We build small and medium steel assemblies in batches, and our fixtures put welds in corners that a hand welder reaches only awkwardly. We need a six-axis arc welding robot arm that stands on the floor beside the fixture and carries a MIG/MAG torch. Its controller stands in a separate cabinet.

On our present machines the torch cable catches on clamps and workpieces. The new arm must keep the cable within its own outline from the wire feeder to the torch, in every position. The welding wire must travel with the robot on a standard spool, because the cell has no room for a wire barrel.

The arm works among spatter, grinding dust and fumes. If the power fails it must stay where it is. An overrun at full speed must not break it.

| Item | Target or limit |
|---|---|
| Volume | 300 a year |
| Payload | 6 kg, centre of mass up to 100 mm ahead of the tool face and 50 mm off its axis |
| Reach | 1.4 m, vertical axis to tool face |
| Turn about the vertical | at least 300° |
| Speed | 200°/s on the three main axes, 350°/s on the wrist axes |
| Repeatability | ±0.1 mm |
| Welding | 350 A at 60 % duty, 1.0 mm wire |
| Wire spool | EN ISO 544 S300, 15 kg of wire |
| Mass | up to 180 kg without wire |
| Base in plan | within 550 × 450 mm, cell cables excluded |
| Supply | 220 V servo supply, 2.5 kW on average |
| Protection | IP54 |
| Floor fixing | four M16 on a 240 mm square |
| Tool face | 62 h7 spigot 6 mm high, eight M4 and one 4 mm pin on a 56 mm circle |

The designer's answer:

**What the arm must hold up**

The worst static case is the arm stretched out level with 6 kg on the tool. I set the shoulder 140 mm ahead of the vertical axis, the lower arm at 590 mm, and the forearm axis 220 mm above the elbow joint and 610 mm long. The wrist centre then reaches 140 + 590 + √(220² + 610²) = 1,378 mm, and the tool face, 155 mm further on, 1,533 mm.

For the loads I plan on 5 kg for the wrist, 16 for the forearm, 21 for the elbow and 19 for the lower arm. About the shoulder (J2) that gives (6 × 1.49 + 5 × 1.31 + 16 × 1.02 + 21 × 0.67 + 19 × 0.30) × 9.81 = 506 N m. About the elbow joint (J3) it gives (6 × 0.90 + 5 × 0.72 + 16 × 0.43 + 21 × 0.08) × 9.81 = 172 N m.

These sums place the spool. A full S300 on the elbow adds about 15 × 9.81 × 0.59 = 87 N m to J2. A spool on the turret adds nothing, so it goes there, on a steel bracket. Of the wire's equipment, only the feeder rides on the elbow, close behind the torch cable.

**A clear way for the torch cable**

The 24 mm cable has to run along the forearm's roll axis and through the wrist, so J4, J5 and J6 all leave their middle open. J4 uses a large-bore strain wave reducer round a steel guide tube of 50 mm bore. The forearm ends in an open fork, 144 mm between its cheeks. J6 is a flat large-bore reducer round a fixed sleeve of 44 mm bore. The three wrist axes meet in one point, and the cable bends there, between the cheeks.

A motor in line with J5 would add 125 mm to the side of the forearm. I lay it across the forearm's belly instead, and drive J5 by a 9 mm toothed belt over 245 mm.

For J6 I weigh a motor back in the forearm, with a second belt and a bevel pair at J5, against a motor in the wrist. The wrist motor weighs 0.65 kg and costs J2 about 0.65 × 9.81 × 1.24 = 8 N m. That is a small price for losing the bevel pair. Its two leads must now pass J5, so they leave through a hollow stub axle and take up the motion in a loose coil.

**Six drives**

J1 has the same problem at the waist. A motor on its axis would push the harness outside, where it would wrap round the base. I use a hollow cycloidal reducer with the motor beside it, through 24 and 96 teeth, and the cables climb a 50 mm bore. J2 and J3 need no open centre, so their motors sit coaxially behind cycloidal reducers.

Rated torque is the lesser of the reducer's rating and the motor's torque through it, at 0.8 efficiency for cycloidal and 0.7 for strain wave.

| Axis | Motor torque × ratio × efficiency, N m | Usable, N m | Static need, N m | Speed, °/s |
|---|---|---|---|---|
| J1 | 4.8 × 130 × 0.8 = 500 | 490 | none on a level floor | 230 |
| J2 | 6.4 × 121 × 0.8 = 620 | 600 | 506 | 230 |
| J3 | 2.4 × 126 × 0.8 = 242 | 240 | 172 | 230 |
| J4 | 1.27 × 81.9 × 0.7 = 73 | 54 | about 20 | 430 |
| J5 | 0.64 × 80 × 0.7 = 36 | 34 | about 20 | 430 |
| J6 | 0.32 × 60 × 0.7 = 13 | 13 | 3 | 600 |

J2 carries its load without a balancer. J1 has to accelerate about 68 kg m² when stretched out, and its 1,225 N m peak gives 18 rad/s².

The reducers' own main bearings carry the links, helped at J5 by a ball bearing on the stub axle. J1's sees a tilting moment of over 600 N m at rest, which I still have to compare with its maker's chart.

**Links and how they are made**

The lower arm bolts to the J2 carrier on one side only. A fork would need a second bearing where the J2 motor sits. The price is twist: 48 kg hangs about 125 mm beside the arm's centre, so 48 × 9.81 × 0.125 = 59 N m. Between the windows at its ends, the arm is therefore a closed section round its cable duct, with about 10 mm of metal on the duct's inner side and 17 mm on the others.

At 300 a year, sand casting suits the links. They are hollow, with seats facing several ways, and a weldment would need many joints and would distort before machining. Turret, lower arm, elbow, forearm and wrist are A356, heat-treated to T6. The shapes get about 1.5° of draft, rounded roots and 3 mm of stock on most machined faces. The base is ductile iron. Brackets and plates are laser-cut, and tubes, rings and flanges are turned. A steel block on each side of the base takes the push of a bar when the dowel holes are lined up with the floor; the near one also carries the J1 zero groove.

**Stopping an overrun**

At 230°/s the stretched arm holds 68 × 4.01² / 2 ≈ 550 J about J1. A rigid stop would pass that on as a very high force, so I let the stop bend. A 22 mm S355 pin, struck 34 mm above its socket, bends at an estimated 770 N m, strain hardening included. It needs 550 / 770 = 0.71 rad, about 41°, to absorb the energy. The force starts near 770 / 0.034 = 23 kN. The energy of the geared-up rotor and any push from the motor come on top; pin, dog and the castings round them must be calculated with these before release. J2 has the same pin and J3 an 18 mm one. Polyurethane sleeves cushion slow touches. A bent pin is driven out and replaced.

**Cables and live wire**

Ten leads share a conduit of 23 mm bore up the lower arm and fill 58 % of it. The conduit is 920 mm long between grips, against an estimated need of 875 mm, and the slack lies in a loop round the shoulder. Those 45 mm to spare rest on an estimate, so the length must still be worked out over the full travel of J2 and J3. J4 twists the torch cable's free 0.62 m by 190°, or 306° a metre. A rotary inlet in the torch keeps J6 from adding to that.

The wire is at welding voltage all the way back to the spool. The drum is therefore plastic, and the straightener stands on insulators. Two lithium cells in the rear box keep the encoders' turn counts.

**Assembly and service**

The J1 reducer goes into the turret, the turret onto the base, and the cable tube up from below. The J2 drive, lower arm and elbow follow. The forearm is built on the bench: the wrist enters the empty fork, then come the J5 reducer, bearing, stub axle, belt and J6 drive. It then bolts to the elbow as a unit. Harness, covers, feeder, torch and spool come last. The rear plate comes off still wired, to reach the cells. Every axis is zeroed with a blade in two grooves or with pins.

**Check against the brief**

- Volume: the processes suit 300 a year; not costed.
- Payload: met on static torque at every axis; J2 is the tightest, at 506 of 600 N m. The main bearings' tilting moments are still to be checked.
- Reach: met, 1,533 mm at the tool face for the 1,400 asked. With the torch pointing straight down it is only 1,378 mm.
- Turn: met, 336° ≥ 300°.
- Speed: met by motor speed and ratio, 230°/s (200 asked) and at least 430°/s (350 asked). J1 and J6 then run at their motors' full speed.
- Repeatability: to be tested.
- Welding: the torch is rated 350 A and the socket 400 A; heating at 60 % duty is to be tested. The feed rollers suit 1.0 mm wire.
- Spool: it fits, as the hub takes S300 spools 100 to 103 mm wide. The bracket is to be tested with a full spool at speed.
- Mass: estimated at 155 kg, while my link estimates add up to 163: 46 for the base, 55 for the turret with a part-used spool, 1 for the torch, and the rest as above. To be weighed.
- Base: met, about 475 × 382 mm over the connectors, within 550 × 450.
- Supply: the motors are 220 V. Their ratings add up to 4.95 kW, so the 2.5 kW average is to be tested on a welding cycle.
- IP54: missed. Motors, plugs and covers are sealed, but the cable ways of base and arm are open, conduit and junction box among them. Where leads pass from them into the connector box and the forearm, a sealing entry frame and a sealing grommet are to close round each lead, so that the open ways hold only sheathed leads. In the entry frame the leads still lie as little as 0.4 mm apart, too close for a seal round each, and must be spread over its window. The hollow stub axle, though, opens the cable cover to the fork, and must be closed off inside the wrist, which turns with the J6 leads. The closure has to be worked out: it has 4 mm between the J6 motor and the axle's end, and must go in after the leads. The arm is then to be tested.
- Spatter: it can reach the torch cable in the open fork, the conduit, the welding lead and gas hose beside it, and the liner. Sheaths that resist it must be specified, and tested.
- Floor fixing: met, four 18 mm holes for M16 on a 240 mm square.
- Tool face: met, with a spigot 6 mm high, and eight M4 and one 4 mm pin on a 56 mm circle. The spigot is turned to 62 h7 itself, as 61.98 js7 would reach 0.005 mm below it.
- Torch cable: inside the forearm and wrist, but its spare length bows out of the open fork as J5 bends. Missed there. Before release, this length must be taken up so that the cable stays inside the fork at every angle of J5. Near J5's lower end even a cable without slack would stand out, so the travel there must be shortened. By how much depends on the take-up, and has to be worked out with it.
- Power failure: met at rest, by calculation. The J2 brake holds 12 × 121 = 1,452 N m against a load of 506, and J3's 3.2 × 126 = 403 against 172. Those of J4, J5 and J6 hold 123, 120 and 21 where about 20, 20 and 3 are needed, J5's through its belt. The stopping distance from full speed is to be tested.
- Overrun: to be tested on J1 to J3, whose pins are single-use. J4 and J5 have no mechanical stops, so an overrun there can damage their cables: missed. Both must get stops sized for full speed before release, J4's with a dog that travels along, as the axis turns 2 × 190 = 380°. J6 needs none, since the torch's rotary inlet turns endlessly.

Two more weak spots remain. The wire liner hangs in a free bow outboard of the arm and can snag; it must get a guide on the lower arm's accessory bosses that still leaves slack for J2 and J3. Near J5's lower end the J6 ring passes the fork with only about 2 mm to spare. The shorter J5 travel must widen this gap beyond what the castings can vary.

The model does not yet include all the changes called for above: it still lacks the wider spacing of the leads in the entry frame, the closure of the stub axle, the take-up for the torch cable, the shorter J5 travel, the liner's guide, the sheaths that resist spatter and the stops on J4 and J5.

design.py (build123d, millimetres) builds the pieces and their assembly, and ends with product, the parts list, where each made piece names the folder of its shop programs. Its other words: bodies: what moves as one, the first standing still; joins: how the copies of a body hold; joints: a tree, each at 0 in the pose drawn; couples: gears, screws, belts and cables; cables: drawn only; order: each copy with the way it comes from, and how far; show: about six seconds of the product at work; stands: false if it is held, hung or bolted down; mounted: what a wall, door or bench holds; yearly: how many are made in a year; spec: the ratings, loads, sizes and flows of such a product; drives: what moves each axis; tools: tool points with their payload; unit: two parts of one bought reducer or screw; tolerances: datums, sizes and fits that matter, by piece. Part 1 of 5:

FILE: design.py
"""Six-axis hollow-wrist arc welding robot, 6 kg at 1.4 m."""

import math
from functools import cache
from typing import NamedTuple

from build123d import *


# ---------------------------------------------------------------- kinds of feature


class Skim(NamedTuple):
    """A whole side faced off at level; way points out of the metal, high is the stock on it."""
    what: str
    way: str
    level: float
    high: float


class Cut(NamedTuple):
    """A milled seat, pocket or bore with its floor at level and high of metal over it.
    hollow: the diameter that is open already; mouth: the level of a fit's lead-in chamfer."""
    what: str
    way: str
    level: float
    high: float
    shape: list
    hollow: float = 0
    mouth: float | None = None


class Gland(NamedTuple):
    """A milled face groove for an O-ring, round the place at, in the face at level."""
    what: str
    way: str
    level: float
    at: tuple
    inside: float
    wide: float
    deep: float


class Ramp(NamedTuple):
    """The lead-in for an O-ring, at the mouth of a bore of diameter d in the face at level."""
    what: str
    way: str
    level: float
    at: tuple
    d: float


class Holes(NamedTuple):
    """Like holes that enter at level: "drill", "tap" or "ream". sink: a counterbore (diameter, depth); over: metal above level; tip: the drill's point."""
    what: str
    way: str
    level: float
    at: list
    d: float
    depth: float
    kind: str = "drill"
    sink: tuple | None = None
    over: float = 0
    tip: float | None = None


class Turned(NamedTuple):
    """A round piece along z from 0: its steps (diameter, up to z), outside and inside. nose: the diameter to which its far end tapers, to enter a lip seal."""
    outside: list
    inside: list
    nose: float = 0


class Gear(NamedTuple):
    module: float
    teeth: int
    z0: float
    z1: float


class Servo(NamedTuple):
    """A flange-mounted AC servo motor with brake and encoder."""
    name: str
    frame: float
    pilot: float
    circle: float
    screw: int
    flange: float
    shaft: float
    reach: float
    key: float
    body: float
    cap: float
    grams: int


class Shaft(NamedTuple):
    """A keyed shaft end."""
    shaft: float
    key: float


class Cycloid(NamedTuple):
    """A two-stage cycloidal reducer; lengths count from the carrier's face."""
    name: str
    flange: float
    nose: float
    pilot: float
    carrier: float
    bore: float
    nose_at: float
    flange_at: float
    seat_at: float
    length: float
    case_holes: list
    case_screw: int
    carrier_holes: list
    carrier_screw: int
    dowel: list
    grams: int


class Screws(NamedTuple):
    """Like screws whose heads bear at level, on the side way, in a link's frame."""
    frame: Location
    way: str
    level: float
    at: list
    size: int
    length: int
    standard: str = "ISO4762"


def circle(d, u=0, v=0):
    """Outlines are circles (u, v, radius), anticlockwise, joined by tangents; a negative radius is hollow."""
    return [(u, v, d / 2)]


def oblong(u0, u1, v0, v1, r):
    return [(u0 + r, v0 + r, r), (u1 - r, v0 + r, r), (u1 - r, v1 - r, r), (u0 + r, v1 - r, r)]


def dowel_slot(u, v):
    """A slot that points at the axis: the pilot centres the piece, and the dowel only clocks it."""
    return [(*polar(end * SLOT_PLAY, math.degrees(math.atan2(v, u)), u, v), SLOT_WIDE / 2) for end in (-1, 1)]


def groove(u0, u1, v=0):
    """The outline of a groove for the zero gauge."""
    return oblong(u0, u1, v - GAUGE / 2, v + GAUGE / 2, 3.5)


def grown(shape, by):
    return [(u, v, r + by) for u, v, r in shape]


def polar(r, angle, u=0, v=0):
    return u + r * math.cos(math.radians(angle)), v + r * math.sin(math.radians(angle))


def ring(count, d, start=0, u=0, v=0):
    return [polar(d / 2, start + 360 * k / count, u, v) for k in range(count)]


def grid(us, vs):
    return [(u, v) for u in us for v in vs]


def turned_by(places, angle, u=0, v=0):
    c, s = polar(1, angle)
    return [(u + p[0] * c - p[1] * s, v + p[0] * s + p[1] * c, *p[2:]) for p in places]


# ---------------------------------------------------------------- sizes

CENTRE = [(0, 0)]
DRAFT, BLEND, STOCK, EDGE, PLAY = 1.5, 2.5, 3, 0.5, 0.04  # foundry draft and root radius, machining stock, lead-in, pilot clearance
DRILL_POINT, BACKLASH, PRESS, BEARING_GRIP, GASKET, GASKET_GAP = 140, 0.08, 0.04, 0.02, 1, 0.85  # bearing seats are m5 and N7
PITCH = {3: 0.5, 4: 0.7, 5: 0.8, 6: 1, 8: 1.25, 10: 1.5, 12: 1.75}
TAP_DRILL = {3: 2.5, 4: 3.3, 5: 4.2, 6: 5, 8: 6.8, 10: 8.5, 12: 10.2}
CLEAR = {3: 3.4, 4: 4.5, 5: 5.5, 6: 6.6, 8: 9, 10: 11}
HEAD = {3: 5.5, 4: 7, 5: 8.5, 6: 10, 8: 13, 10: 16}
SINK = {4: 8, 5: 10, 6: 11, 8: 14.5, 10: 17.5}
DOWEL, DOWEL_HOLE, CORD = 6, 6.3, 2  # clocking dowels, their holes beside the pilots, and O-ring cord of the main joints
WRIST_DOWEL, WRIST_DOWEL_LONG, WASHER = 4, 12, {4: (4.3, 9, 0.8), 5: (5.3, 10, 1), 6: (6.4, 12, 1.6), 8: (8.4, 16, 1.6), 10: (10.5, 20, 2)}  # ISO 7089: bore, outside, thickness
# Each axis is zeroed by a gauge: a blade in two grooves (J1, J3, J4), or pins in two reamed holes (J2, J5, J6)
GAUGE, GAUGE_DEEP, GAUGE_PIN = 8, 3, 6
# End stops: a steel pin in a polyurethane sleeve, which cushions a slow touch. The pins of J1 and J2 are ductile, and are met STOP_LEVER above their
# sockets: in an overrun at full speed (550 and 410 J) they bend by 40 and 30 degrees at 770 N m, pass on 27 kN at most, and are then changed
STOP_D, STOP_DEEP, STOP_LEVER, STOP_HEAD, STOP_PLAY, BUFFER_D, BUFFER_HIGH, STOP_BOSS = 22, 42, 34, 3, 0.04, 30, 55, 44
J3_SHANK, J3_DEEP, J3_BUFFER_D, J3_BUFFER, J3_BOSS = 18, 42, 24, 35, 40  # the pin of J3 bends likewise, between its socket and the elbow's edge

J2_X, J2_Z, ARM_LENGTH, J4_RISE, FOREARM_LENGTH = 140, 500, 590, 220, 610
WAIST, LEAN, DIP, BEND = 30, -2.5, 9, 22
BASE = Rot(0, 0, -WAIST)
TURRET = Location()
ARM = Pos(J2_X, 0, J2_Z) * Rot(0, LEAN, 0)
ELBOW = ARM * Pos(0, 0, ARM_LENGTH) * Rot(0, DIP - LEAN, 0)
FOREARM = ELBOW * Pos(0, 0, J4_RISE)
WRIST = FOREARM * Pos(FOREARM_LENGTH, 0, 0) * Rot(0, BEND, 0)

# Motors: frame, pilot, bolt circle, screw, flange, shaft, its length, key, body, encoder cap, grams
SERVO = "AC servo motor {} 220 V, {} N m, {} rpm, with 24 V brake {} N m, 17-bit absolute encoder and shaft oil seal"
MOTOR = {
    1: Servo(SERVO.format("110 frame 1.5 kW", 4.8, 5000, 6), 110, 95, 130, 8, 12, 19, 55, 6, 160, 35, 6500),
    2: Servo(SERVO.format("130 frame 2 kW", 6.4, 5000, 12), 130, 110, 145, 8, 14, 22, 57, 6, 158, 32, 8500),
    3: Servo(SERVO.format("80 frame 750 W", 2.4, 5000, 3.2), 80, 70, 90, 6, 8, 19, 35, 6, 118, 22, 2900),
    4: Servo(SERVO.format("60 frame 400 W", 1.27, 6000, 1.5), 60, 50, 70, 5, 7, 14, 30, 5, 115, 20, 1700),
    5: Servo(SERVO.format("60 frame 200 W", 0.64, 6000, 1.5), 60, 50, 70, 5, 7, 14, 30, 5, 105, 20, 1300),
    6: Servo(SERVO.format("40 frame 100 W, short grooved shaft, flying leads with plugs,", 0.32, 6000, 0.35), 40, 30, 46, 3, 5, 8, 14, 3, 100, 20, 650),
}
# The motors' flanges are plain, and their O-rings lie in the seats: cord, the gland's inside over the pilot, its width and its depth
MOTOR_SEAL = {**{axis: (1.5, land, 2.2, 1.15) for axis, land in ((1, 5), (2, 6), (3, 3), (4, 3))}, 6: (1, 0, 1.4, 0.75)}
MOTOR_PILOT, PLUG_OUT, J6_LEADS = 3, 40, (9, 5)  # the J6 leads come out this far off the axis and behind the body

# Cycloidal reducers, with their own angular-contact main bearings and lip seals
RATIO = {1: 32.54, 2: 121, 3: 126, 4: 50, 5: 80, 6: 30}
CYCLOID = {
    1: Cycloid("hollow cycloidal reducer 50C, 32.54:1, 490 N m, with angular-contact main bearings", 222, 182, 182, 150, 71, 7, 21, 39, 67,
               ring(12, 208, 15), 8, ring(10, 120, 18), 10, [(60, 0)], 14600),
    2: Cycloid("cycloidal reducer 60N, 121:1, 600 N m, with angular-contact main bearings", 183, 150, 150, 128, 38, 6, 28, 50, 69.5,
               ring(16, 168, 11.25), 8, ring(12, 100, 15), 10, [(50, 0)], 8900),
    3: Cycloid("cycloidal reducer 25N, 126:1, 245 N m, with angular-contact main bearings", 133, 113, 110, 94, 24, 5, 17, 37, 62,
               ring(16, 123, 11.25), 5, [polar(35, group + step) for group in (90, 210, 330) for step in (-32, 0, 32)], 8, [polar(35, 150)], 3800),
}
CARRIER_PILOT, CARRIER_THREAD, CARRIER_SEAL, DRAW_GRIP = 3, 22, 9, 22  # the O-ring lies round the bore, inside the screws

# Base
FOOT, FOOT_CORNER, FOOT_THICK, ANCHOR_PITCH, ANCHOR = 310, 42, 22, 240, 18
BARREL_R, BARREL_TOP, NECK_R, NECK_TOP = 132, 154, 123, 172
WELL_R, DECK_TOP, DECK_UNDER, HOLLOW_R = 113, 160, 138, 116
DUCT_END, DUCT_HALF, DUCT_TOP, DUCT_WALL = -176, 62, 140, 14
ANCHORS, DRAINS, DUCT_FACE = ring(4, ANCHOR_PITCH * math.sqrt(2), 45), ring(6, 194), oblong(DUCT_END - 24, DUCT_END, -80, 80, 11)  # drains
WINDOW = oblong(-26, 26, 38, 100, 12)  # cable way into the connector box
BOX_SCREWS = grid((-38, 38), (26, 114))  # they draw the box's own floor to the base, on liquid gasket
ENTRY_FRAME, ENTRY_SCREWS = oblong(-42, 42, 33, 107, 6), grid((-34, 34), (46, 94))  # the frame that grips the leads has screws of its own
FLOOR_PLATE, FLOOR_RECESS, FLOOR_THICK = [(0, 0, 128), (DUCT_END + 15, 48, 10), (DUCT_END + 15, -48, 10)], 5, 2
FLOOR_SCREWS = ring(6, 244, 30)
LUG_FLAT, LUG_WIDE, LUG_OUT, LUG_Z, LUG_HIGH = 128, 50, 28, 122, 42
LUG_OUTLINE, LUG_SCREWS, LUG_GRIP = oblong(-LUG_WIDE / 2, LUG_WIDE / 2, -LUG_HIGH / 2, LUG_HIGH / 2, 4), [(-14, 10), (14, -10)], 17
WAIST_MARK_TOP = NECK_TOP - LUG_Z  # the near lug reaches up to the turret's zero mark
WAIST_MARK = oblong(-LUG_WIDE / 2, LUG_WIDE / 2, -LUG_HIGH / 2, WAIST_MARK_TOP, 4)
J1_STOP, DOG_HALF, DOG_R, DOG_TOP, TURRET_MARK = (-157, 0), 15, 166, 234, -137.5  # the dog reaches past the middle of its stop
J1_FACE = DECK_TOP - CARRIER_PILOT
# J1 grease goes in on the turret, down through the reducer, and leaves inside the carrier's O-ring by a way in the deck, between two carrier screws
J1_DRAIN_ANGLE, J1_DRAIN_Z, J1_DRAIN_SEAT, GREASE_WAY_R = 72, 146, 130, 33
J1_DRAIN_AT = Rot(0, 0, J1_DRAIN_ANGLE)
TUBE_D, TUBE_LAND, TUBE_BORE, TUBE_FLANGE, TUBE_LIP, TUBE_TOP = 55, 56, 50, 84, 6, 294
TUBE_SCREWS = ring(4, 71, 45)
# The O-rings of cable tube and guide tube go in over an ISO 3601-2 lead-in, whose edges the mill rounds;
# a step on the tube holds each ring past it, in the straight bore
RAMP_ANGLE, RAMP_LONG, RAMP_ROUND, TUBE_GLAND, TUBE_GLAND_WIDE = 20, 2, 0.3, TUBE_LAND + 1.5 * CORD, 3.2
TUBE_STEP, TUBE_GLAND_DEEP = TUBE_GLAND - 0.2, RAMP_LONG + TUBE_GLAND_WIDE
# Both tubes and the wrist sleeve enter their seals against the lip: their ends taper to less than the free lip, and the bore's edge is only just broken there
NOSE_ANGLE, NOSE_EDGE, TUBE_NOSE, SLEEVE_NOSE = 20, 0.2, 51.3, 45

# Connector box
BOX_HALF, BOX_LOW, BOX_HIGH, BOX_DEEP, BOX_WALL, BOX_FLOOR = 147, 8, 178, 80, 7, 6
BOX_RIM = DUCT_END - BOX_DEEP
BOX_BACK = 11  # round the screw seat; thick enough to feed the screw ribs as the casting freezes
BOX_OUTLINE = oblong(-BOX_HALF, BOX_HALF, BOX_LOW, BOX_HIGH, 12)
PLATE_SCREWS, PLATE_THICK = grid((9 - BOX_HALF, -62, 62, BOX_HALF - 9), (BOX_LOW + 9, BOX_HIGH - 9)), 5
PLATE_BACK = BOX_RIM - GASKET_GAP - PLATE_THICK
PLUG_WINDOW, PLUG_SCREWS = oblong(-17.5, 17.5, -41, 41, 4), grid((-16, 16), (-51.5, 51.5))  # size 16B heavy connector cut-out
SIDE_PLUG, SIDE_FACE, REAR_PLUG = (DUCT_END - 43, 104), -BOX_HALF - 2, (-52, 90)
# The stiff welding lead and the gas hose end in the box's far wall, and are made up with the plate off
WELD_SOCKET, WELD_HOLE, GAS_INLET, GAS_HOLE, SOCKET_WALL, NUT_HIGH = (-229, 56), 30, (-220, 94), 14, 9, 5
SOCKET_PAD, EARTH_STUD = (30, 112), (-100, 150)
BOARD_CORNER, BOARD_HOLE, CELL_X, CELL_YS, HOLDER_PEGS = 3, 3.2, -24, (18, -0.5), [(2.75, 6), (49.25, -6)]  # two AA holders
BOARD_PLUGS, BOARD_PLUG_HIGH = [(12 * (axis - 3.5), -22) for axis in MOTOR], 7  # one for each encoder
BOARD_AT, BOARD_SIZE, BOARD_THICK, BOARD_SCREWS, STANDOFF = (62, 118), (100, 60), 1.6, grid((-45, 45), (-25, 25)), 10

# Harness, all of it robot cable that bears a twist of 360 degrees a metre each way
CONDUIT_D, CONDUIT_BORE, WELD_D, GAS_D, LINER_D = 28, 23, 16, 6, 6
# the loom that shares the conduit, and fills 58 % of its bore: each lead's diameter and its place in the loom
LOOM = {"J3 power": (8, (0.8, 1.1)), "J3 encoder": (5, (-7, -5.2)), "J4 power": (6, (6, -5.7)), "J4 encoder": (5, (6.7, 5.6)), "J5 power": (6, (-8.2, 1.1)),
        "J5 encoder": (5, (8.8, 0)), "J6 power": (6, (-4.5, 6.9)), "J6 encoder": (5, (1.7, 8.6)), "feeder": (5, (0.3, -8.7)), "elbow earth": (3, (-2.2, -4.5))}
LOOM_LANE, ENTRY_Z, ENTRY_SPIN, GROMMET_SPIN = (8.5, -7.5), 70, 62, 94
# each lead's diameter and its lane in the cable tube; those that go on to the elbow are loose in the turret's clamp
GRIPPED = {"J1 power": (10, (-14, 8.5)), "J1 encoder": (7, (-6, 16.5)), "J2 power": (10, (12, 10)), "J2 encoder": (7, (3.5, 17.5)), "turret earth": (3, (-20.5, 2)), "arm earth": (3, (-2, 7))}
LANES = {**GRIPPED, "welding": (WELD_D, (-11, -8)), "gas": (GAS_D, (-3.5, -18.5)), **{lead: (d, turned_by([place], 0, *LOOM_LANE)[0]) for lead, (d, place) in LOOM.items()}}
ENTRY = {lead: turned_by([lane], ENTRY_SPIN, 0, ENTRY_Z)[0] for lead, (_, lane) in LANES.items()}
GRIP_LEADS = {"conduit": (CONDUIT_D, (0, 18)), "welding": (WELD_D, (24, 18)), "gas": (GAS_D, (16, 30)), "arm earth": (3, (16, 6))}  # places in the conduit clamp
FRAME_THICK, CLAMP_LOW, CLAMP_TOP, CLAMP_SCREWS, TURRET_EARTH = 8, 300, 308, grid((-52,), (-11, 11)), (-78, 0)
WASHER_THICK, TERMINAL_THICK, TERMINAL_LONG, ARM_EARTH, ELBOW_EARTH = 0.6, 0.8, 14, (0, 26), (30, 44)
# the wrist's leads: angle round the torch cable, and place in the forearm's lead hole (x, y)
WRIST_LEADS = {"J5 power": (-20, (3, -5)), "J5 encoder": (5, (6, 2)), "J6 power": (30, (-5, -3)), "J6 encoder": (55, (-3, 6))}
LEAD_CIRCLE = 19

# Turret
TURRET_LOW, TURRET_TOP, TURRET_SEAT = 178, 292, 288
J1_STOP_SEAT = TURRET_LOW - STOP_LEVER
CHAMBER_R, CHAMBER_LOW, CHAMBER_TOP, BOSS_R, BOSS_LOW = 118, 230, 266, 56, 262
RING_R, RING_NEAR, RING_FAR, J2_MOTOR_SEAT, POST_NEAR = 104, -62, 4, 8, -60
POST = [(J2_X, J2_Z, RING_R), (30, 440, 17), (-18, 330, -60), (50, 255, 10), (150, 253, 8), (188, 370, -30)]
POST_POCKET = oblong(66, 140, 304, 356, 14)
J2_RANGE, J2_STOP, STOP_MARGIN = (-70, 150), (0, 134), 1.5  # the arm's pin meets an ear this many degrees past each end of the range
J2_EARS = [turned_by(oblong(90, 148, *sorted((side * BUFFER_D / 2, side * 58)), 6), 90 - end + side * STOP_MARGIN, J2_X, J2_Z) for end, side in zip(J2_RANGE, (1, -1))]
J2_ZERO, LIFTING_SEAT, LIFTING_EYE = 113, J2_Z + RING_R + 4, (J2_X, -20)  # M12 for a DIN 580 eye bolt, which lifts the folded robot
J2_FACE = -86
J1_WHEEL, J1_PINION = Gear(1.5, 96, 0, 15), Gear(1.5, 24, 29, 48)
J1_OFFSET = J1_WHEEL.module * (J1_WHEEL.teeth + J1_PINION.teeth) / 2
J1_WHEEL_Z, J1_WHEEL_BORE, J1_WHEEL_SCREWS, J1_WHEEL_GRIP = 236, 76, ring(6, 102), 9
CENTRE_BEARING, TUBE_SEAL = (70, 90, 10), (TUBE_D, 72, 8)  # 6814 bearing and lip seal
SEAL_Z = BOSS_LOW + CENTRE_BEARING[2] + 2
SHAFT_SHOULDER, SET_SCREW_Z = 6, 5  # pinions stand this far off a motor's flange
GREASE_PLUG, GREASE_SEAT = (-12, J2_Z - 31), J2_X + 97  # between two case screws
J1_FILL, BEARING_FLOAT = (-80, -15), 0.4
TURRET_LUG, TURRET_CLAMPING = (207, 219), [(-141, 0), (-74, 122), (74, 122)]  # lugs by which it is bolted to the mill

# Spool bracket, drum and straightener
BRACKET_THICK, BRACKET_BEND, BRACKET_Y, BRACKET_X, BRACKET_TOE = 8, 10, -202, (-66, 26), -84
BRACKET_SCREWS = [(-50, -95), (12, -95), (-30, -114), (6, -117)]
DRUM_AT, DRUM_R, DRUM_WALL, DRUM_CORNER, DRUM_BACK, DRUM_LID, DRUM_LAP = (152, 479), 167, 3, 10, 72, 70, 8  # plastic, since the wire in it is live
DRUM_DRAFT, DRUM_PLAY = 3, 0.8
BRACKET_ARM = [(-20, 352, 46), (72, 380, 24), (*DRUM_AT, 58), (16, 598, -16), (-32, 606, 4), (-51, 613, 6), (-173, 514, 6), (-120, 430, 6), (-98, 376, -30)]
BRACKET_WINDOW = [(-25, 440, 16), (55, 490, 16), (5, 525, 16), (-40, 480, 16)]
HUB_SCREWS, HUB_FLANGE, SPINDLE = ring(3, 68, 90), 8, 24
SPOOL_D, SPOOL_WIDE, SPOOL_BORE, SPOOL_GAP, HUB_D, HUB_THREAD = 300, 103, 50.5, 15, 50, 48  # EN ISO 544 S300 spool: bore from 50.5, 100 to 103 wide
SPOOL_NARROW, DRIVE_PIN = 100, (0, -44.5)
# The wire leaves the spool on a tangent, and runs straight on through a guide and the stalk into the straightener
STRAIGHTENER_TILT, WIRE_LINE, WIRE_EXIT, WIRE_HOLE, WIRE_GUIDE_D, WIRE_GUIDE_LONG = 36, (-120, 196), 48, 18, 10, 84
STRAIGHTENER_AT, STRAIGHTENER_SCREWS = turned_by([WIRE_LINE], STRAIGHTENER_TILT, *DRUM_AT)[0], [(-20, 0), (20, 0)]
INSULATOR, STALK_FOOT, STALK_TOP = 20, -10, 94  # the wire is live, so the straightener stands on two insulators
DRUM_SPIN = STRAIGHTENER_TILT - math.degrees(math.acos(-WIRE_LINE[0] / DRUM_R))
DRUM_LONG, KNOB_HOLE = DRUM_BACK + DRUM_LID - DRUM_LAP, 9
DRUM_SPACER = (6.4, 12)  # the spindle stands on three steel rings in the drum's floor, so that its screws don't clamp plastic
# The arm's leads are gripped on the bracket's inner face, behind and below the J2 axis, and point forward from there into their loop
GRIP_ANGLE, GRIP_HALF, GRIP_HIGH, GRIP_SINK, GRIP_SCREWS = 15, 10, 36, 8, [(0, -30), (0, 41)]
GRIP_AT = polar(140, 228, J2_X, J2_Z)

# Lower arm
HEAD_R, HUB_FACE, HEAD_FACE, J3_FACE, ARM_PARTING = 77, -64, -60, -63, -90
HUB_FLOOR, HEAD_FLOOR, HEAD_GRIP = -104, -84, 12
ARM_OUTLINE = [(0, 0, RING_R), (351, 225, -300), (250, 440, -200), (0, ARM_LENGTH, HEAD_R), (-250, 440, -200), (-351, 225, -300)]
ARM_TAPER = 6  # the flanks lean in toward the outer face
ARM_OUTER = [(-114, -112), (-147, 0), (-163, 100), (-168, 280), (-166, 430), (-157, 505), (-128, ARM_LENGTH), (-95, 675)]
ARM_INNER = [(-61, 90), (-76, 180), (-86, 290), (-87, 400), (-84, 455), (-76, 495), (-57, 532)]
HUB_WINDOW = [(0, 0, 88), (224, 190, -195), (0, 168, 22), (-224, 190, -195)]
HEAD_WINDOW = [(0, 456, 26), (228, 452, -195), (0, ARM_LENGTH, 65), (-228, 452, -195)]
ARM_DUCT = oblong(-27, 27, -149, -97, 10)
ARM_BOSSES, ARM_BOSS_TOP = grid((-30, 30), (195, 394)), -171
J3_STOP, J3_STOP_SEAT = polar(119, -74, 0, ARM_LENGTH), -76
HEAD_MARK, HEAD_MARK_Y, HEAD_TAPS = HEAD_R + 1, -75, grid((-6, 6), (ARM_LENGTH + 49,))

# Elbow
ELBOW_HALF, ELBOW_R, PLATFORM, COLLAR_R, COLLAR_BACK, COLLAR_FRONT = 58, 78, 95, 88, 150, 181
ELBOW_OUTLINE = [(0, 0, ELBOW_R), (153, -45, -80), (173, 103, 12), (173, 200, 12), (158, 200, 12), (138, 107, -8), (-69, 90, 9)]
BELLY, BELLY_WALL, BELLY_HOLE = [(91, 35, 10), (132, 76, 10), (62, 76, 10)], 10, (120, 73)
J4_WHEEL, J4_PINION, J4_WHEEL_X, J4_NOSE = Gear(1, 77, 0, 12), Gear(1, 47, 9, 22), 166, 66
J4_OFFSET = J4_WHEEL.module * (J4_WHEEL.teeth + J4_PINION.teeth) / 2
J4_WELL, J4_WALL, GUIDE_FLANGE, GUIDE_COLLAR, GUIDE_LONG, J4_PLUGS = 100, 10, 80, 3, 100, [polar(45, 126), polar(45, -30)]
GUIDE_SCREWS, CHAMBER_WALL, J3_DRAIN = [polar(34, angle) for angle in (18, 90, 162)], 20, (18, 0)
J4_CASE_SCREWS, J4_OUTPUT_SCREWS = ring(9, 132, -90)[1:], ring(12, 162)
J4_RING_D, J4_RING_WIDE, J4_SPIGOT, J4_SEAT, J4_CASE, J4_OUTPUT, J4_PILOT = 198, 45, 2.5, 187, 150, 176, 100
MARK_ANGLE, MARK_FLAT, MARK_SIZE, MARK_SCREWS = 13, 94, (26, 62, 10), [(0, -22), (0, 22)]
MARK_OUTLINE = oblong(-MARK_SIZE[0] / 2, MARK_SIZE[0] / 2, -MARK_SIZE[1] / 2, MARK_SIZE[1] / 2, 3)
MARK_X = COLLAR_FRONT + J4_RING_WIDE - MARK_SIZE[0] / 2
FEEDER_PLATE, FEEDER_PLATE_THICK = oblong(-72, 92, -60, 32, 6), 6
FEEDER_SCREWS = [(80, -48), (-58, 23), (0, 23)]
FEEDER_AT, FEEDER_FACE, FEEDER_R, FEEDER_FOOT, LEVERS = (-12, 181), -72, 68, 14, (-83, 38)
VALVE_AT, FEED_ROLLERS = (112, -46), grid((-40, 0), (J4_RISE - 14.2, J4_RISE + 14.2))
FEED_GROOVE = 0.5  # 90 degree vee for 1.0 mm wire: a pair closes to 0.99 with 0.4 between its rims
POWER_STUD, FEEDER_GRIP, FEEDER_LEADS, FEEDER_PLUG = (74, -34), (151, 159), {"welding": (74, -96), "gas": (90, -96)}, (82, 38, 108)
JUNCTION = [(110, 64, 15), (130, 64, 15), (165, 101, 15), (165, 135, 15), (134, 135, 15), (110, 101, 15)]
JUNCTION_HIGH, JUNCTION_FLOOR, JUNCTION_WALL, LID_THICK = 32, 5, 9, 2
JUNCTION_SCREWS, CONDUIT_AT, CONDUIT_THREAD = [(142, 86), (162, 130)], (125, 79), 32
JUNCTION_HOLE = 26  # the leads pass unbroken through a grommet in the floor
LID_SCREWS = [polar(10.5, angle, *JUNCTION[k][:2]) for k, angle in ((1, -90), (2, -20), (3, 75), (5, 180))]
LID_Y, CONDUIT_KNEE, CONDUIT_LEAN, CONDUIT_TURN = -ELBOW_HALF - JUNCTION_HIGH - GASKET_GAP, 16, 55, 36

# Forearm
FLANGE_R, FLANGE_BACK, FLANGE_FRONT = 97, 227, 249
J4_SEAL_X, J4_DOWEL = FLANGE_BACK + 4, [(0, -68)]
SLOT_WIDE, SLOT_PLAY, SLOT_DEEP = WRIST_DOWEL + 0.02, 0.5, 7  # for the dowels of the J4 and J6 outputs, and the tool pin
NEAR_FACE, NEAR_FLOOR, NEAR_GAP, FAR_GAP, FAR_FLOOR, FAR_FACE = -102, -79, -68, 76, 86, 98
BEAM_TILT, BEAM_RIM, BEAM_WALL, COVER_HIGH, COVER_WALL, COVER_GRIP = 13, 4, 13, 21, 4.5, 7
COVER_OUTLINE = turned_by([(2, 0, 56), (-170, 290, -250), (-282, 6, 52), (-185, 134, 200)], BEAM_TILT)
SCALLOPS = [(53, 0, 0), (-38, 47, 103), (-160, 35, 88), (-284, 53, 92), (-296, -39, -108), (-160, -60, -87), (-38, -54, -81)]  # each screw, and the way its scallop opens
COVER_SCREWS = turned_by([(u, v) for u, v, _ in SCALLOPS], BEAM_TILT)
CAP_AT, CAP_D, CAP_HOLE, CAP_HIGH = turned_by([(-227, -2)], BEAM_TILT)[0], 72, 56, 3
BEAM = grown(turned_by(COVER_OUTLINE, 0, FOREARM_LENGTH), BEAM_RIM)
# sections of the trunk: x, then (near y, far y, z) at its top, its widest and its bottom
TRUNK = [(240, (-75, 83, 48), (-82, 88, -10), (-62, 62, -66)), (334, (-75, 83, 48), (-98, 93, -12), (-92, 88, -106)), (548, (-75, 83, 45), (-98, 93, 35), (-92, 88, -40))]
TROUGH, BELLY_END = [(236, -34), (335, -23), (450, -23)], 440  # x and depth of the torch cable's trough
J5_LUG, KEEL_HOLES = -88, [(260, -88), (279, -101)]  # bolted to the mill through the J5 zero lug and a keel under the belly
J5_LUG_OUTLINE = [(71, -9, 5), (71, 9, 5), (64, 21, -7), (50, 21, 5), (50, -21, 5), (64, -21, -7)]  # blended into the beam's end
BELT_SPAN, BELT_TILT, BELT_Y, BELT_WIDE, PULLEY_TEETH, PULLEY_D = 245, 15, -103.5, 9, 24, 37
J5_MOTOR = polar(BELT_SPAN, 180 + BELT_TILT, FOREARM_LENGTH)
MOTOR_ROOM = turned_by(oblong(-36, 36, -33, 33, 8), 0, *J5_MOTOR)
MOTOR_PLATE, MOTOR_PLATE_THICK = [(-24, -24, 8), (48, -20, 8), (48, 24, 8), (-24, 24, 8), (-49, 15, 8), (-49, -9, 8)], 5
MOTOR_PLATE_SCREWS, TENSION = [(47, -16), (47, 20), (-47, 13), (-47, -7)], 2
LEAD_HOLE, LEAD_HOLE_D, LEAD_GROMMET, J5_INPUT = (318, 20), 22, (-35, -27), Shaft(10, 3)
J5_FACE, J5_OUTPUT, J5_PILOT, J5_FLANGE, J5_FLANGE_THICK = -63, 60, 70, 90, 12
J5_CASE_SCREWS, J5_OUTPUT_SCREWS, J5_DOWEL, J5_ZERO = ring(8, 80, 22.5), ring(8, 32, 22.5), [(24, 0)], [polar(68, BEAM_TILT)]
J5_DOWEL_DEEP, J5_DOWEL_HOLE = 8, 4.2  # the J5 reducer is closed behind, so its dowel is pressed into the wrist and slips into the output
AXLE_BEARING, AXLE_PILOT, AXLE_FLANGE, AXLE_LIP, AXLE_BORE, AXLE_SCREWS = (35, 47, 7), 52, 72, 6, 28, ring(6, 62)  # 6807 bearing; the axle's seat is bored in line with the reducer's
HOLDER_AT, HOLDER_SCREWS, HOLDER_FOOT, PLUG_LONG, PLUG_SIZE, PLUG_LANES = (478, -42), [(0, -22), (0, 22)], 3, 44, 14, (-8, 8)  # plugs of the J6 motor

# Wrist and torch
DISC_R, DISC_BACK, DISC_FRONT, CHEEK_R, CHEEK_OUT, CHEEK_IN = 60, 85, 96, 38, -65, -51
MOTOR_BOX, MOTOR_BOX_HALF, WRIST_BOSS = [(-48, 22, 7), (86, 22, 7), (86, 61, 7), (-39, 53, 16)], 34, 73
J6_WHEEL, J6_PINION, J6_WHEEL_X, J6_NOSE = Gear(1, 56, 7, 15), Gear(1, 28, 0, 6), 102, 52  # the wheel's hub is pressed into the wave generator
J6_OFFSET = J6_WHEEL.module * (J6_WHEEL.teeth + J6_PINION.teeth) / 2
J6_RING_D, J6_RING_WIDE, J6_WALL, J6_SEAT, J6_CASE, J6_CASE_END, J6_OUTPUT, J6_FACE = 132, 20, 5, 111, 120, 127, 88, 139
J6_CASE_SCREWS, J6_CASE_GRIP, J6_OUTPUT_SCREWS, J6_DOWELS = ring(8, 104)[1:], 11, ring(8, 76, 22.5), [polar(52, 112.5), polar(52, 247.5)]
J6_SEAL, J6_PILOT, J6_OUTPUT_DOWEL, PINION_CLIP = (47, 58, 6), 66, [(38, 0)], (6, 12, 0.7)  # lip seal on a still sleeve; DIN 6799 clip
# The sleeve's flange, cut away beside the J6 motor, is screwed to the ring's back and holds it square; its land only centres it
SLEEVE_LAND, SLEEVE_FLANGE, SLEEVE_LIP, SLEEVE_FLAT, SLEEVE_ROOM, BUSH_LIP = 48, 66, 3, 18, 5.5, 9
SLEEVE_SCREWS = [polar(29, angle) for angle in (65, 180, 295)]
J6_PLUGS, J6_PLUG_SINK, J6_ZERO = {"+X": (J6_RING_D / 2, (0, 9)), "-Y": (-62, (20, 9))}, 1.5, 6  # grease filler and drain
TOOL_FACE, TOOL_SPIGOT, TOOL_SPIGOT_HIGH, TOOL_BORE, TOOL_D, TOOL_LIP, TOOL_GRIP = 155, 62, 6, 44, 94, 6, 5.5  # 62 h7 spigot, 44 bore
TOOL_CIRCLE = 56  # eight M4 and one 4 H7 share this circle
TOOL_SCREWS, TOOL_PIN = ring(8, TOOL_CIRCLE), [polar(TOOL_CIRCLE / 2, 22.5)]
MOUNT_LIP, MOUNT_GRIP, MOUNT_END, TORCH_SHANK, TORCH_SET_X, MOUNT_SPIN = 5.5, 9, 178, 30, 170, -22.5
TORCH_KEY, SENSOR_X, SENSOR_BALL = Shaft(TORCH_SHANK, 8), 253, 28  # DIN 6885 key; the shock sensor's sprung ball seat
SWIVEL_X, SWIVEL_D, SWIVEL_JOURNAL = 130, 28, 20  # the torch's rotary inlet for current, gas, wire and the sensor's contact
TORCH_END, NECK_D, NECK_STRAIGHT, NECK_BEND, NECK_RADIUS, NECK_LONG, TIP_LONG = 292, 16, 12, 24, 50, 126, 10
NOZZLE_BORE, NOZZLE_DEEP, DIFFUSER_D, DIFFUSER_HOLE, DIFFUSER_BACK = 13, 20, 9, 2, 14  # the gas leaves the neck's bore by four cross holes, and flows out round the contact tip

# ---------------------------------------------------------------- turned pieces

CABLE_TUBE = Turned([(TUBE_FLANGE, TUBE_LIP), (TUBE_STEP, TUBE_LIP + RAMP_LONG), (TUBE_LAND - PLAY, TUBE_LIP + 19), (TUBE_D, TUBE_LIP + TUBE_TOP - DECK_UNDER)],
                    [(TUBE_BORE, TUBE_LIP + TUBE_TOP - DECK_UNDER)], TUBE_NOSE)
J4_RING = Turned([(J4_WELL - PLAY, J4_SPIGOT), (J4_RING_D, J4_SPIGOT + J4_RING_WIDE)],
                 [(94, J4_SPIGOT + J4_SEAT - COLLAR_FRONT), (J4_CASE, J4_SPIGOT + J4_SEAT - COLLAR_FRONT + 3), (J4_OUTPUT + 4, J4_SPIGOT + J4_RING_WIDE)])
GUIDE_TUBE = Turned([(GUIDE_FLANGE, GUIDE_COLLAR), (TUBE_STEP, GUIDE_COLLAR + RAMP_LONG), (TUBE_LAND - PLAY, GUIDE_COLLAR + J4_WALL), (TUBE_D, GUIDE_LONG)], [(TUBE_BORE, GUIDE_LONG)], TUBE_NOSE)
STUB_AXLE = Turned([(AXLE_FLANGE, AXLE_LIP), (AXLE_PILOT - PLAY, AXLE_LIP + 8), (AXLE_BEARING[0] + 4, AXLE_LIP + FAR_FLOOR - WRIST_BOSS - BEARING_FLOAT),
                    (AXLE_BEARING[0] - 0.02, AXLE_LIP + FAR_FLOOR - WRIST_BOSS + AXLE_BEARING[2])], [(AXLE_BORE, AXLE_LIP + FAR_FLOOR - WRIST_BOSS + AXLE_BEARING[2])])
J6_RING = Turned([(J6_RING_D, J6_RING_WIDE)], [(SLEEVE_LAND, J6_SEAT - DISC_FRONT), (J6_CASE, J6_RING_WIDE)])
SLEEVE_LONG = SLEEVE_LIP + J6_FACE + 1 - DISC_FRONT
WRIST_SLEEVE = Turned([(SLEEVE_FLANGE, SLEEVE_LIP), (SLEEVE_LAND - PLAY, SLEEVE_LIP + J6_WALL), (J6_SEAL[0], SLEEVE_LONG)], [(TOOL_BORE, SLEEVE_LONG)], SLEEVE_NOSE)
TOOL_LONG = TOOL_LIP + TOOL_FACE - J6_FACE
TOOL_FLANGE = Turned([(J6_PILOT - 0.02, TOOL_LIP), (TOOL_D, TOOL_LONG - TOOL_SPIGOT_HIGH), (TOOL_SPIGOT, TOOL_LONG)],
                     [(J6_SEAL[1], J6_SEAL[2]), (J6_SEAL[0] + 2, TOOL_LIP + 2), (TOOL_BORE, TOOL_LONG)])
MOUNT_LONG = MOUNT_LIP + MOUNT_END - TOOL_FACE
TORCH_MOUNT = Turned([(82, 12), (70, MOUNT_LONG)], [(TOOL_SPIGOT + 0.02, MOUNT_LIP), (TORCH_SHANK, MOUNT_LONG)])
COVER_CAP = Turned([(CAP_HOLE + 2 * PRESS, 5), (CAP_D, 5 + CAP_HIGH)], [])
STOP_PIN = Turned([(STOP_D - STOP_PLAY, STOP_DEEP + BUFFER_HIGH), (BUFFER_D - 4, STOP_DEEP + BUFFER_HIGH + STOP_HEAD)], [])
ELBOW_STOP_PIN = Turned([(J3_SHANK - STOP_PLAY, J3_DEEP + J3_BUFFER), (J3_BUFFER_D - 3, J3_DEEP + J3_BUFFER + STOP_HEAD)], [])


def blank(gear, bore, hub=0):
    """A gear's turned blank, with a hub under its teeth if they don't start at 0."""
    return Turned([(hub, gear.z0)] * bool(hub) + [(gear.module * (gear.teeth + 2), gear.z1)], [(bore, gear.z1)])


J1_WHEEL_BLANK, J1_PINION_BLANK = blank(J1_WHEEL, J1_WHEEL_BORE), blank(J1_PINION, MOTOR[1].shaft + 0.02, 32)
J4_WHEEL_BLANK, J4_PINION_BLANK = blank(J4_WHEEL, J4_NOSE - PRESS), blank(J4_PINION, MOTOR[4].shaft + 0.02, 28)
J6_WHEEL_BLANK, J6_PINION_BLANK = blank(J6_WHEEL, J6_SEAL[0] + 1, J6_NOSE + PRESS), blank(J6_PINION, MOTOR[6].shaft + 0.02)

# ---------------------------------------------------------------- machined features


def motor_holes(axis, u=0, v=0):
    return ring(4, MOTOR[axis].circle, 45, u, v)


def motor_gland(axis, way, level, u=0, v=0):
    _, land, wide, deep = MOTOR_SEAL[axis]
    return Gland(f"J{axis} motor O-ring groove", way, level, (u, v), MOTOR[axis].pilot + land, wide, deep)


def clear(what, way, level, at, size, through, grip=None, over=0):
    """Clearance holes through a wall; with grip, counterbored to leave that much under the head."""
    return Holes(what, way, level, at, CLEAR[size], through + 1, sink=grip and (SINK[size], through - grip), over=over)


BASE_CUTS = [
    Skim("foot", "-Z", 0, 2 * STOCK),
    Cut("floor plate recess", "-Z", FLOOR_RECESS, FLOOR_RECESS, grown(FLOOR_PLATE, 0.5), 2 * HOLLOW_R - 6),
    Cut("duct face, lower half", "-Z", DUCT_TOP / 2 + 10, DUCT_TOP / 2 + 10, DUCT_FACE),
    Cut("screw seat under the deck", "-Z", DECK_UNDER, STOCK, circle(150), 44),
    Cut("O-ring room", "-Z", DECK_UNDER + TUBE_GLAND_DEEP, TUBE_GLAND_DEEP, circle(TUBE_GLAND), 44),
    Ramp("O-ring lead-in", "-Z", DECK_UNDER, (0, 0), TUBE_GLAND),
    Holes("floor plate screws", "-Z", FLOOR_RECESS, FLOOR_SCREWS, 4, 10, "tap"),
    Holes("cable tube screws", "-Z", DECK_UNDER, TUBE_SCREWS, 5, 12, "tap"),
    Holes("floor dowels, 12 H7", "-Z", 0, grid((92,), (-138, 138)), 12, FOOT_THICK + 1, "ream"),
    Skim("neck", "+Z", NECK_TOP, STOCK),
    Cut("well", "+Z", DECK_TOP, NECK_TOP - DECK_TOP, circle(2 * WELL_R), 44),
    Cut("carrier pilot", "+Z", J1_FACE, CARRIER_PILOT, circle(CYCLOID[1].carrier), 44, DECK_TOP),
    Cut("cable tube bore", "+Z", DECK_UNDER - 1, J1_FACE - DECK_UNDER + 1, circle(TUBE_LAND), 44, J1_FACE),
    clear("carrier screws", "+Z", J1_FACE, CYCLOID[1].carrier_holes, 10, J1_FACE - DECK_UNDER),
    Holes("carrier dowel", "+Z", J1_FACE, CYCLOID[1].dowel, DOWEL_HOLE, 10),
    Cut("J1 stop seat", "+Z", J1_STOP_SEAT, STOCK, circle(BUFFER_D + 4, *J1_STOP)),
    Holes("J1 stop pin", "+Z", J1_STOP_SEAT, [J1_STOP], STOP_D, STOP_DEEP + 2, "ream"),
    Holes("grease way to the drain", "+Z", J1_FACE, [polar(GREASE_WAY_R, J1_DRAIN_ANGLE)], 6, J1_FACE - J1_DRAIN_Z),
    Cut("duct face, upper half", "+Z", DUCT_TOP / 2 + 5, NECK_TOP - DUCT_TOP / 2 - 5, DUCT_FACE),
    *[Cut("lug flat", "+Z", LUG_Z - LUG_HIGH / 2 - 2, BARREL_TOP - LUG_Z + LUG_HIGH / 2 + 2, oblong(-52, 52, y, y + 24, 11)) for y in (LUG_FLAT, -LUG_FLAT - 24)],
]
BASE_DRAINS = [Holes("drain and clamping holes", "+Z", DECK_TOP + STOCK, DRAINS, 8, DECK_TOP - DECK_UNDER + 2 * STOCK + 1)]
BASE_HOLES = [
    Holes("anchor holes", "+Z", FOOT_THICK, ANCHORS, ANCHOR, FOOT_THICK + 1),
    Holes("connector box screws", "-X", DUCT_END, BOX_SCREWS, 6, 20, "tap"),
    *[Holes("lug screws", way, side * LUG_FLAT, [(-side * u, LUG_Z + v) for u, v in LUG_SCREWS], 8, 23, "tap") for way, side in (("-Y", -1), ("+Y", 1))],
]
BASE_GREASE = [
    Holes("J1 grease drain", "+X", J1_DRAIN_SEAT + 1, [(0, J1_DRAIN_Z)], 10, 16, "tap"),
    Holes("J1 grease way", "+X", J1_DRAIN_SEAT - 16, [(0, J1_DRAIN_Z)], TAP_DRILL[10], J1_DRAIN_SEAT - 17 - GREASE_WAY_R, tip=118),
]
BOX_CUTS = [
    Skim("rim", "-X", BOX_RIM, STOCK),
    Cut("screw seat", "-X", DUCT_END - BOX_FLOOR, BOX_BACK - BOX_FLOOR, oblong(-50, 50, 19, 126, 11)),
    Cut("seat of the lock nuts", "-X", DUCT_END - 26, BOX_DEEP - 26, oblong(-SIDE_FACE - SOCKET_WALL - 24, -SIDE_FACE - SOCKET_WALL, SOCKET_PAD[0] - 4, SOCKET_PAD[1] + 8, 10.5)),
    Holes("plate screws", "-X", BOX_RIM, PLATE_SCREWS, 4, 11, "tap"),
    Skim("socket pad", "+Y", -SIDE_FACE, STOCK),
    *[Cut(what, "+Y", -SIDE_FACE - SOCKET_WALL - 1, SOCKET_WALL + 1, circle(d + 0.4, *at)) for what, d, at in (("welding socket hole", WELD_HOLE, WELD_SOCKET), ("gas coupling hole", GAS_HOLE, GAS_INLET))],
    Skim("connector pad", "-Y", SIDE_FACE, STOCK),
    Cut("connector window", "-Y", SIDE_FACE + 12, 12, turned_by(PLUG_WINDOW, 0, *SIDE_PLUG)),
    Holes("connector screws", "-Y", SIDE_FACE, turned_by(PLUG_SCREWS, 0, *SIDE_PLUG), 4, 12, "tap"),
    Skim("back", "+X", DUCT_END, STOCK),
    Cut("cable window", "+X", DUCT_END - BOX_FLOOR - 1, BOX_FLOOR + 1, WINDOW),
    clear("box screws", "+X", DUCT_END, BOX_SCREWS, 6, BOX_FLOOR),
    Holes("entry frame screws", "+X", DUCT_END, ENTRY_SCREWS, 4, BOX_FLOOR + 2, "tap"),
]
LUG_CUTS = [clear("lug screws", "+Z", LUG_OUT, LUG_SCREWS, 8, LUG_OUT, LUG_GRIP)]
WAIST_MARK_CUTS = [*LUG_CUTS, Cut("zero groove", "+Y", WAIST_MARK_TOP - 2 * GAUGE_DEEP, 2 * GAUGE_DEEP, turned_by(groove(-6, LUG_OUT + 6), 90))]
TUBE_CUTS = [clear("flange screws", "-Z", 0, TUBE_SCREWS, 5, TUBE_LIP)]
J1_SEAT, J2_SEAT, J3_SEAT = J1_FACE + CYCLOID[1].seat_at, J2_FACE + CYCLOID[2].seat_at, J3_FACE + CYCLOID[3].seat_at
TURRET_HOLES = [Holes("clamping holes", "+Z", TURRET_LUG[1], TURRET_CLAMPING, CLEAR[6], 14)]
TURRET_CUTS = [
    Skim("underside", "-Z", TURRET_LOW, 6),
    Cut("J1 case recess", "-Z", J1_SEAT, J1_SEAT - TURRET_LOW, circle(CYCLOID[1].flange + 1), 170),
    Cut("J1 case pilot", "-Z", CHAMBER_LOW + 1, CHAMBER_LOW + 1 - J1_SEAT, circle(CYCLOID[1].pilot), 170, J1_SEAT),
    Cut("bearing boss", "-Z", BOSS_LOW, STOCK, circle(2 * BOSS_R + 12), 48),
    Cut("centre bearing seat", "-Z", BOSS_LOW + CENTRE_BEARING[2] + BEARING_FLOAT, CENTRE_BEARING[2] + BEARING_FLOAT, circle(CENTRE_BEARING[1]), 48, BOSS_LOW),
    Cut("bearing relief", "-Z", SEAL_Z, 2 - BEARING_FLOAT, circle(CENTRE_BEARING[1] - 6), 48),
    Cut("seal seat", "-Z", SEAL_Z + TUBE_SEAL[2], TUBE_SEAL[2], circle(TUBE_SEAL[1]), 48, SEAL_Z),
    Cut("cable tube hole", "-Z", TURRET_TOP + 2, TURRET_TOP + 2 - SEAL_Z - TUBE_SEAL[2], circle(TUBE_D + 3), 48),
    Holes("J1 case screws", "-Z", J1_SEAT, CYCLOID[1].case_holes, 8, 20, "tap"),
    Cut("J1 motor seat", "+Z", TURRET_SEAT, 5, oblong(-72, 72, J1_OFFSET - 58, J1_OFFSET + 74, 11)),
    Cut("J1 motor pilot", "+Z", TURRET_SEAT - MOTOR_PILOT - 1, MOTOR_PILOT + 1, circle(MOTOR[1].pilot, 0, J1_OFFSET), 0, TURRET_SEAT),
    motor_gland(1, "+Z", TURRET_SEAT, 0, J1_OFFSET),
    Cut("pinion hole", "+Z", CHAMBER_TOP - 2, TURRET_SEAT - MOTOR_PILOT + 1 - CHAMBER_TOP, circle(44, 0, J1_OFFSET)),
    Cut("bracket seat", "+Z", TURRET_SEAT, 5, oblong(BRACKET_X[0] - 6, BRACKET_X[1] + 6, -150, BRACKET_TOE + 3, 11)),
    Cut("cable clamp seat", "+Z", TURRET_SEAT, 5, oblong(-92, -36, -26, 26, 11)),

    Holes("J1 motor screws", "+Z", TURRET_SEAT, motor_holes(1, 0, J1_OFFSET), 8, 16, "tap"),
    Holes("bracket screws", "+Z", TURRET_SEAT, BRACKET_SCREWS, 8, 16, "tap"),
    Holes("cable clamp and earth screws", "+Z", TURRET_SEAT, [*CLAMP_SCREWS, TURRET_EARTH], 5, 12, "tap"),
    Holes("J1 grease filler", "+Z", TURRET_SEAT, [J1_FILL], 10, 13, "tap"),
    Holes("J1 grease way", "+Z", TURRET_SEAT - 14, [J1_FILL], 8.5, 11),
    Holes("eye bolt", "+Z", LIFTING_SEAT + STOCK, [LIFTING_EYE], 12, 23 + STOCK, "tap", (31, STOCK)),
    Cut("shoulder ring face", "-Y", RING_NEAR, STOCK, circle(2 * RING_R + 6, J2_X, J2_Z), 140),
    Cut("J2 case recess", "-Y", J2_SEAT, J2_SEAT - RING_NEAR, circle(CYCLOID[2].flange + 1, J2_X, J2_Z), 140),
    Cut("J2 case pilot", "-Y", J2_FACE + CYCLOID[2].length + 2, CYCLOID[2].length + 2 - CYCLOID[2].seat_at, circle(CYCLOID[2].pilot, J2_X, J2_Z), 0, J2_SEAT),
    Holes("J2 case screws", "-Y", J2_SEAT, turned_by(CYCLOID[2].case_holes, 0, J2_X, J2_Z), 8, 21, "tap"),
    Holes("J2 zero pin", "-Y", POST_NEAR, [(J2_X, J2_Z - J2_ZERO)], GAUGE_PIN, 12, "ream"),
    Cut("J1 zero groove", "-Y", TURRET_MARK + GAUGE_DEEP, GAUGE_DEEP, turned_by(groove(TURRET_LOW - 3.5, 206), 90)),
    Cut("J2 motor seat", "+Y", J2_MOTOR_SEAT, STOCK, circle(2 * RING_R - 8, J2_X, J2_Z)),
    Cut("J2 motor pilot", "+Y", J2_MOTOR_SEAT - MOTOR_PILOT - 1, MOTOR_PILOT + 1, circle(MOTOR[2].pilot, J2_X, J2_Z), 0, J2_MOTOR_SEAT),
    Cut("input gear hole", "+Y", J2_FACE + CYCLOID[2].length + 1, 21, circle(48, J2_X, J2_Z)),
    motor_gland(2, "+Y", J2_MOTOR_SEAT, J2_X, J2_Z),
    Holes("J2 motor screws", "+Y", J2_MOTOR_SEAT, motor_holes(2, J2_X, J2_Z), 8, 14, "tap"),
    Holes("J2 grease plug", "+X", GREASE_SEAT + 3, [GREASE_PLUG], 10, 16, "tap", (13, 3), 3),
    Holes("J2 grease way", "+X", GREASE_SEAT - 14, [GREASE_PLUG], 8.5, 21),
]
J1_WHEEL_CUTS = [clear("wheel screws", "+Z", J1_WHEEL.z1, J1_WHEEL_SCREWS, 5, J1_WHEEL.z1, J1_WHEEL_GRIP)]
J1_PINION_CUTS = [Holes("set screw", "+Y", 16, [(0, SET_SCREW_Z + 5)], 5, 9, "tap")]
J4_PINION_CUTS = [Holes("set screw", "+Y", 14, [(0, SET_SCREW_Z - 0.5)], 5, 9, "tap")]
DRUM_CUTS = [Holes("spacers", "-Z", 0, HUB_SCREWS, DRUM_SPACER[1] + 0.5, DRUM_WALL + 1), Holes("wire exit", "-X", -DRUM_R - DRUM_WALL, [(0, WIRE_EXIT)], WIRE_HOLE, 7)]
LID_CUTS = [Holes("knob", "-Z", 0, CENTRE, KNOB_HOLE, DRUM_WALL + 1)]
AT_J3 = [(0, ARM_LENGTH)]
ARM_TIES = [Holes("cable tie and clamping holes", "+Y", -68, grid((-10, 10), (165, 505)), CLEAR[6], 42)]
TIE_SINKS = ARM_TIES[0]._replace(what="countersinks", d=20, depth=0, tip=90)  # only their points dip into the sloping face, so that no edge cuts a tie
SOCKET_POINT = Holes("drill's point", "+Y", J3_STOP_SEAT - J3_DEEP - 2, [J3_STOP], J3_SHANK, 0, tip=118)  # the J3 stop's socket runs out in the arm's flank
ARM_CUTS = [
    Cut("hub face", "+Y", HUB_FACE, STOCK, circle(2 * RING_R + 40), 140),
    Cut("room for the case screws", "+Y", -69, 5, circle(CYCLOID[2].flange + 2), 140),
    Cut("room for the case", "+Y", J2_FACE + CARRIER_PILOT, -69 - J2_FACE - CARRIER_PILOT, circle(CYCLOID[2].nose + 4)),
    Cut("J2 carrier pilot", "+Y", J2_FACE, CARRIER_PILOT, circle(CYCLOID[2].carrier), 0, J2_FACE + CARRIER_PILOT),
    Cut("head face", "+Y", HEAD_FACE, STOCK + 1, circle(2 * HEAD_R + 30, *AT_J3[0])),
    Cut("J3 carrier pilot", "+Y", J3_FACE, CARRIER_PILOT, circle(CYCLOID[3].carrier, *AT_J3[0]), 0, HEAD_FACE),
    Cut("J2 stop seat", "+Y", HUB_FACE, STOCK, circle(STOP_BOSS + 4, *J2_STOP)),
    Cut("J3 stop seat", "+Y", J3_STOP_SEAT, STOCK, circle(J3_BOSS + 4, *J3_STOP)),
    Holes("J2 dowel", "+Y", J2_FACE, CYCLOID[2].dowel, DOWEL_HOLE, 10),
    Holes("J3 dowel", "+Y", J3_FACE, turned_by(CYCLOID[3].dowel, 0, *AT_J3[0]), DOWEL_HOLE, J3_FACE - HEAD_FLOOR + 3),
    Cut("J2 stop pin", "+Y", HUB_FACE - STOP_DEEP - 2, STOP_DEEP + 2, circle(STOP_D, *J2_STOP), 0, HUB_FACE),  # open behind, as J1's is, so that a bent pin can be driven out
    Cut("J3 stop pin", "+Y", J3_STOP_SEAT - J3_DEEP - 2, J3_DEEP + 2, circle(J3_SHANK, *J3_STOP), 0, J3_STOP_SEAT),  # open behind too, to the head's pocket
    Holes("J2 zero pin", "+Y", HUB_FACE, [(0, -J2_ZERO)], GAUGE_PIN, HUB_FACE - ARM_PARTING + 2, "ream"),
    Holes("J2 grease plug", "+Y", J2_FACE, CENTRE, 10, J2_FACE - HUB_FLOOR + 7, "tap"),
    Holes("J3 grease plug", "+Y", J3_FACE, AT_J3, 10, J3_FACE - HEAD_FLOOR + 6, "tap"),
    Cut("hub floor", "-Y", HUB_FLOOR, STOCK, circle(126)),
    Cut("head floor", "-Y", HEAD_FLOOR, 2, circle(106, *AT_J3[0]), 0, HEAD_FLOOR - 2),
    clear("J2 carrier screws", "-Y", HUB_FLOOR, CYCLOID[2].carrier_holes, 10, J2_FACE - HUB_FLOOR),
    Holes("earth screw", "-Y", HUB_FLOOR, [ARM_EARTH], 5, 10, "tap"),
    Holes("J3 carrier screws", "-Y", HEAD_FLOOR, turned_by(CYCLOID[3].carrier_holes, 0, *AT_J3[0]), CLEAR[8], J3_FACE - HEAD_FLOOR + 1, sink=(WASHER[8][1] + 1, J3_FACE - HEAD_FLOOR - HEAD_GRIP)),
    Holes("cable saddle holes", "-Y", HEAD_FLOOR, HEAD_TAPS, 4, 8, "tap"),
    *[Cut("accessory boss", "-Y", ARM_BOSS_TOP, 2, circle(18, *at)) for at in ARM_BOSSES],
    Holes("accessory bosses", "-Y", ARM_BOSS_TOP, ARM_BOSSES, 5, 9, "tap"),
    Cut("zero mark seat", "+Y", ARM_PARTING - 1, HEAD_FACE + STOCK + 1 - ARM_PARTING, oblong(HEAD_MARK, HEAD_MARK + 23, ARM_LENGTH - 44, ARM_LENGTH + 44, 11)),
    Holes("zero mark screws", "+X", HEAD_MARK, turned_by(MARK_SCREWS, 0, HEAD_MARK_Y, ARM_LENGTH), 4, 11, "tap"),
]
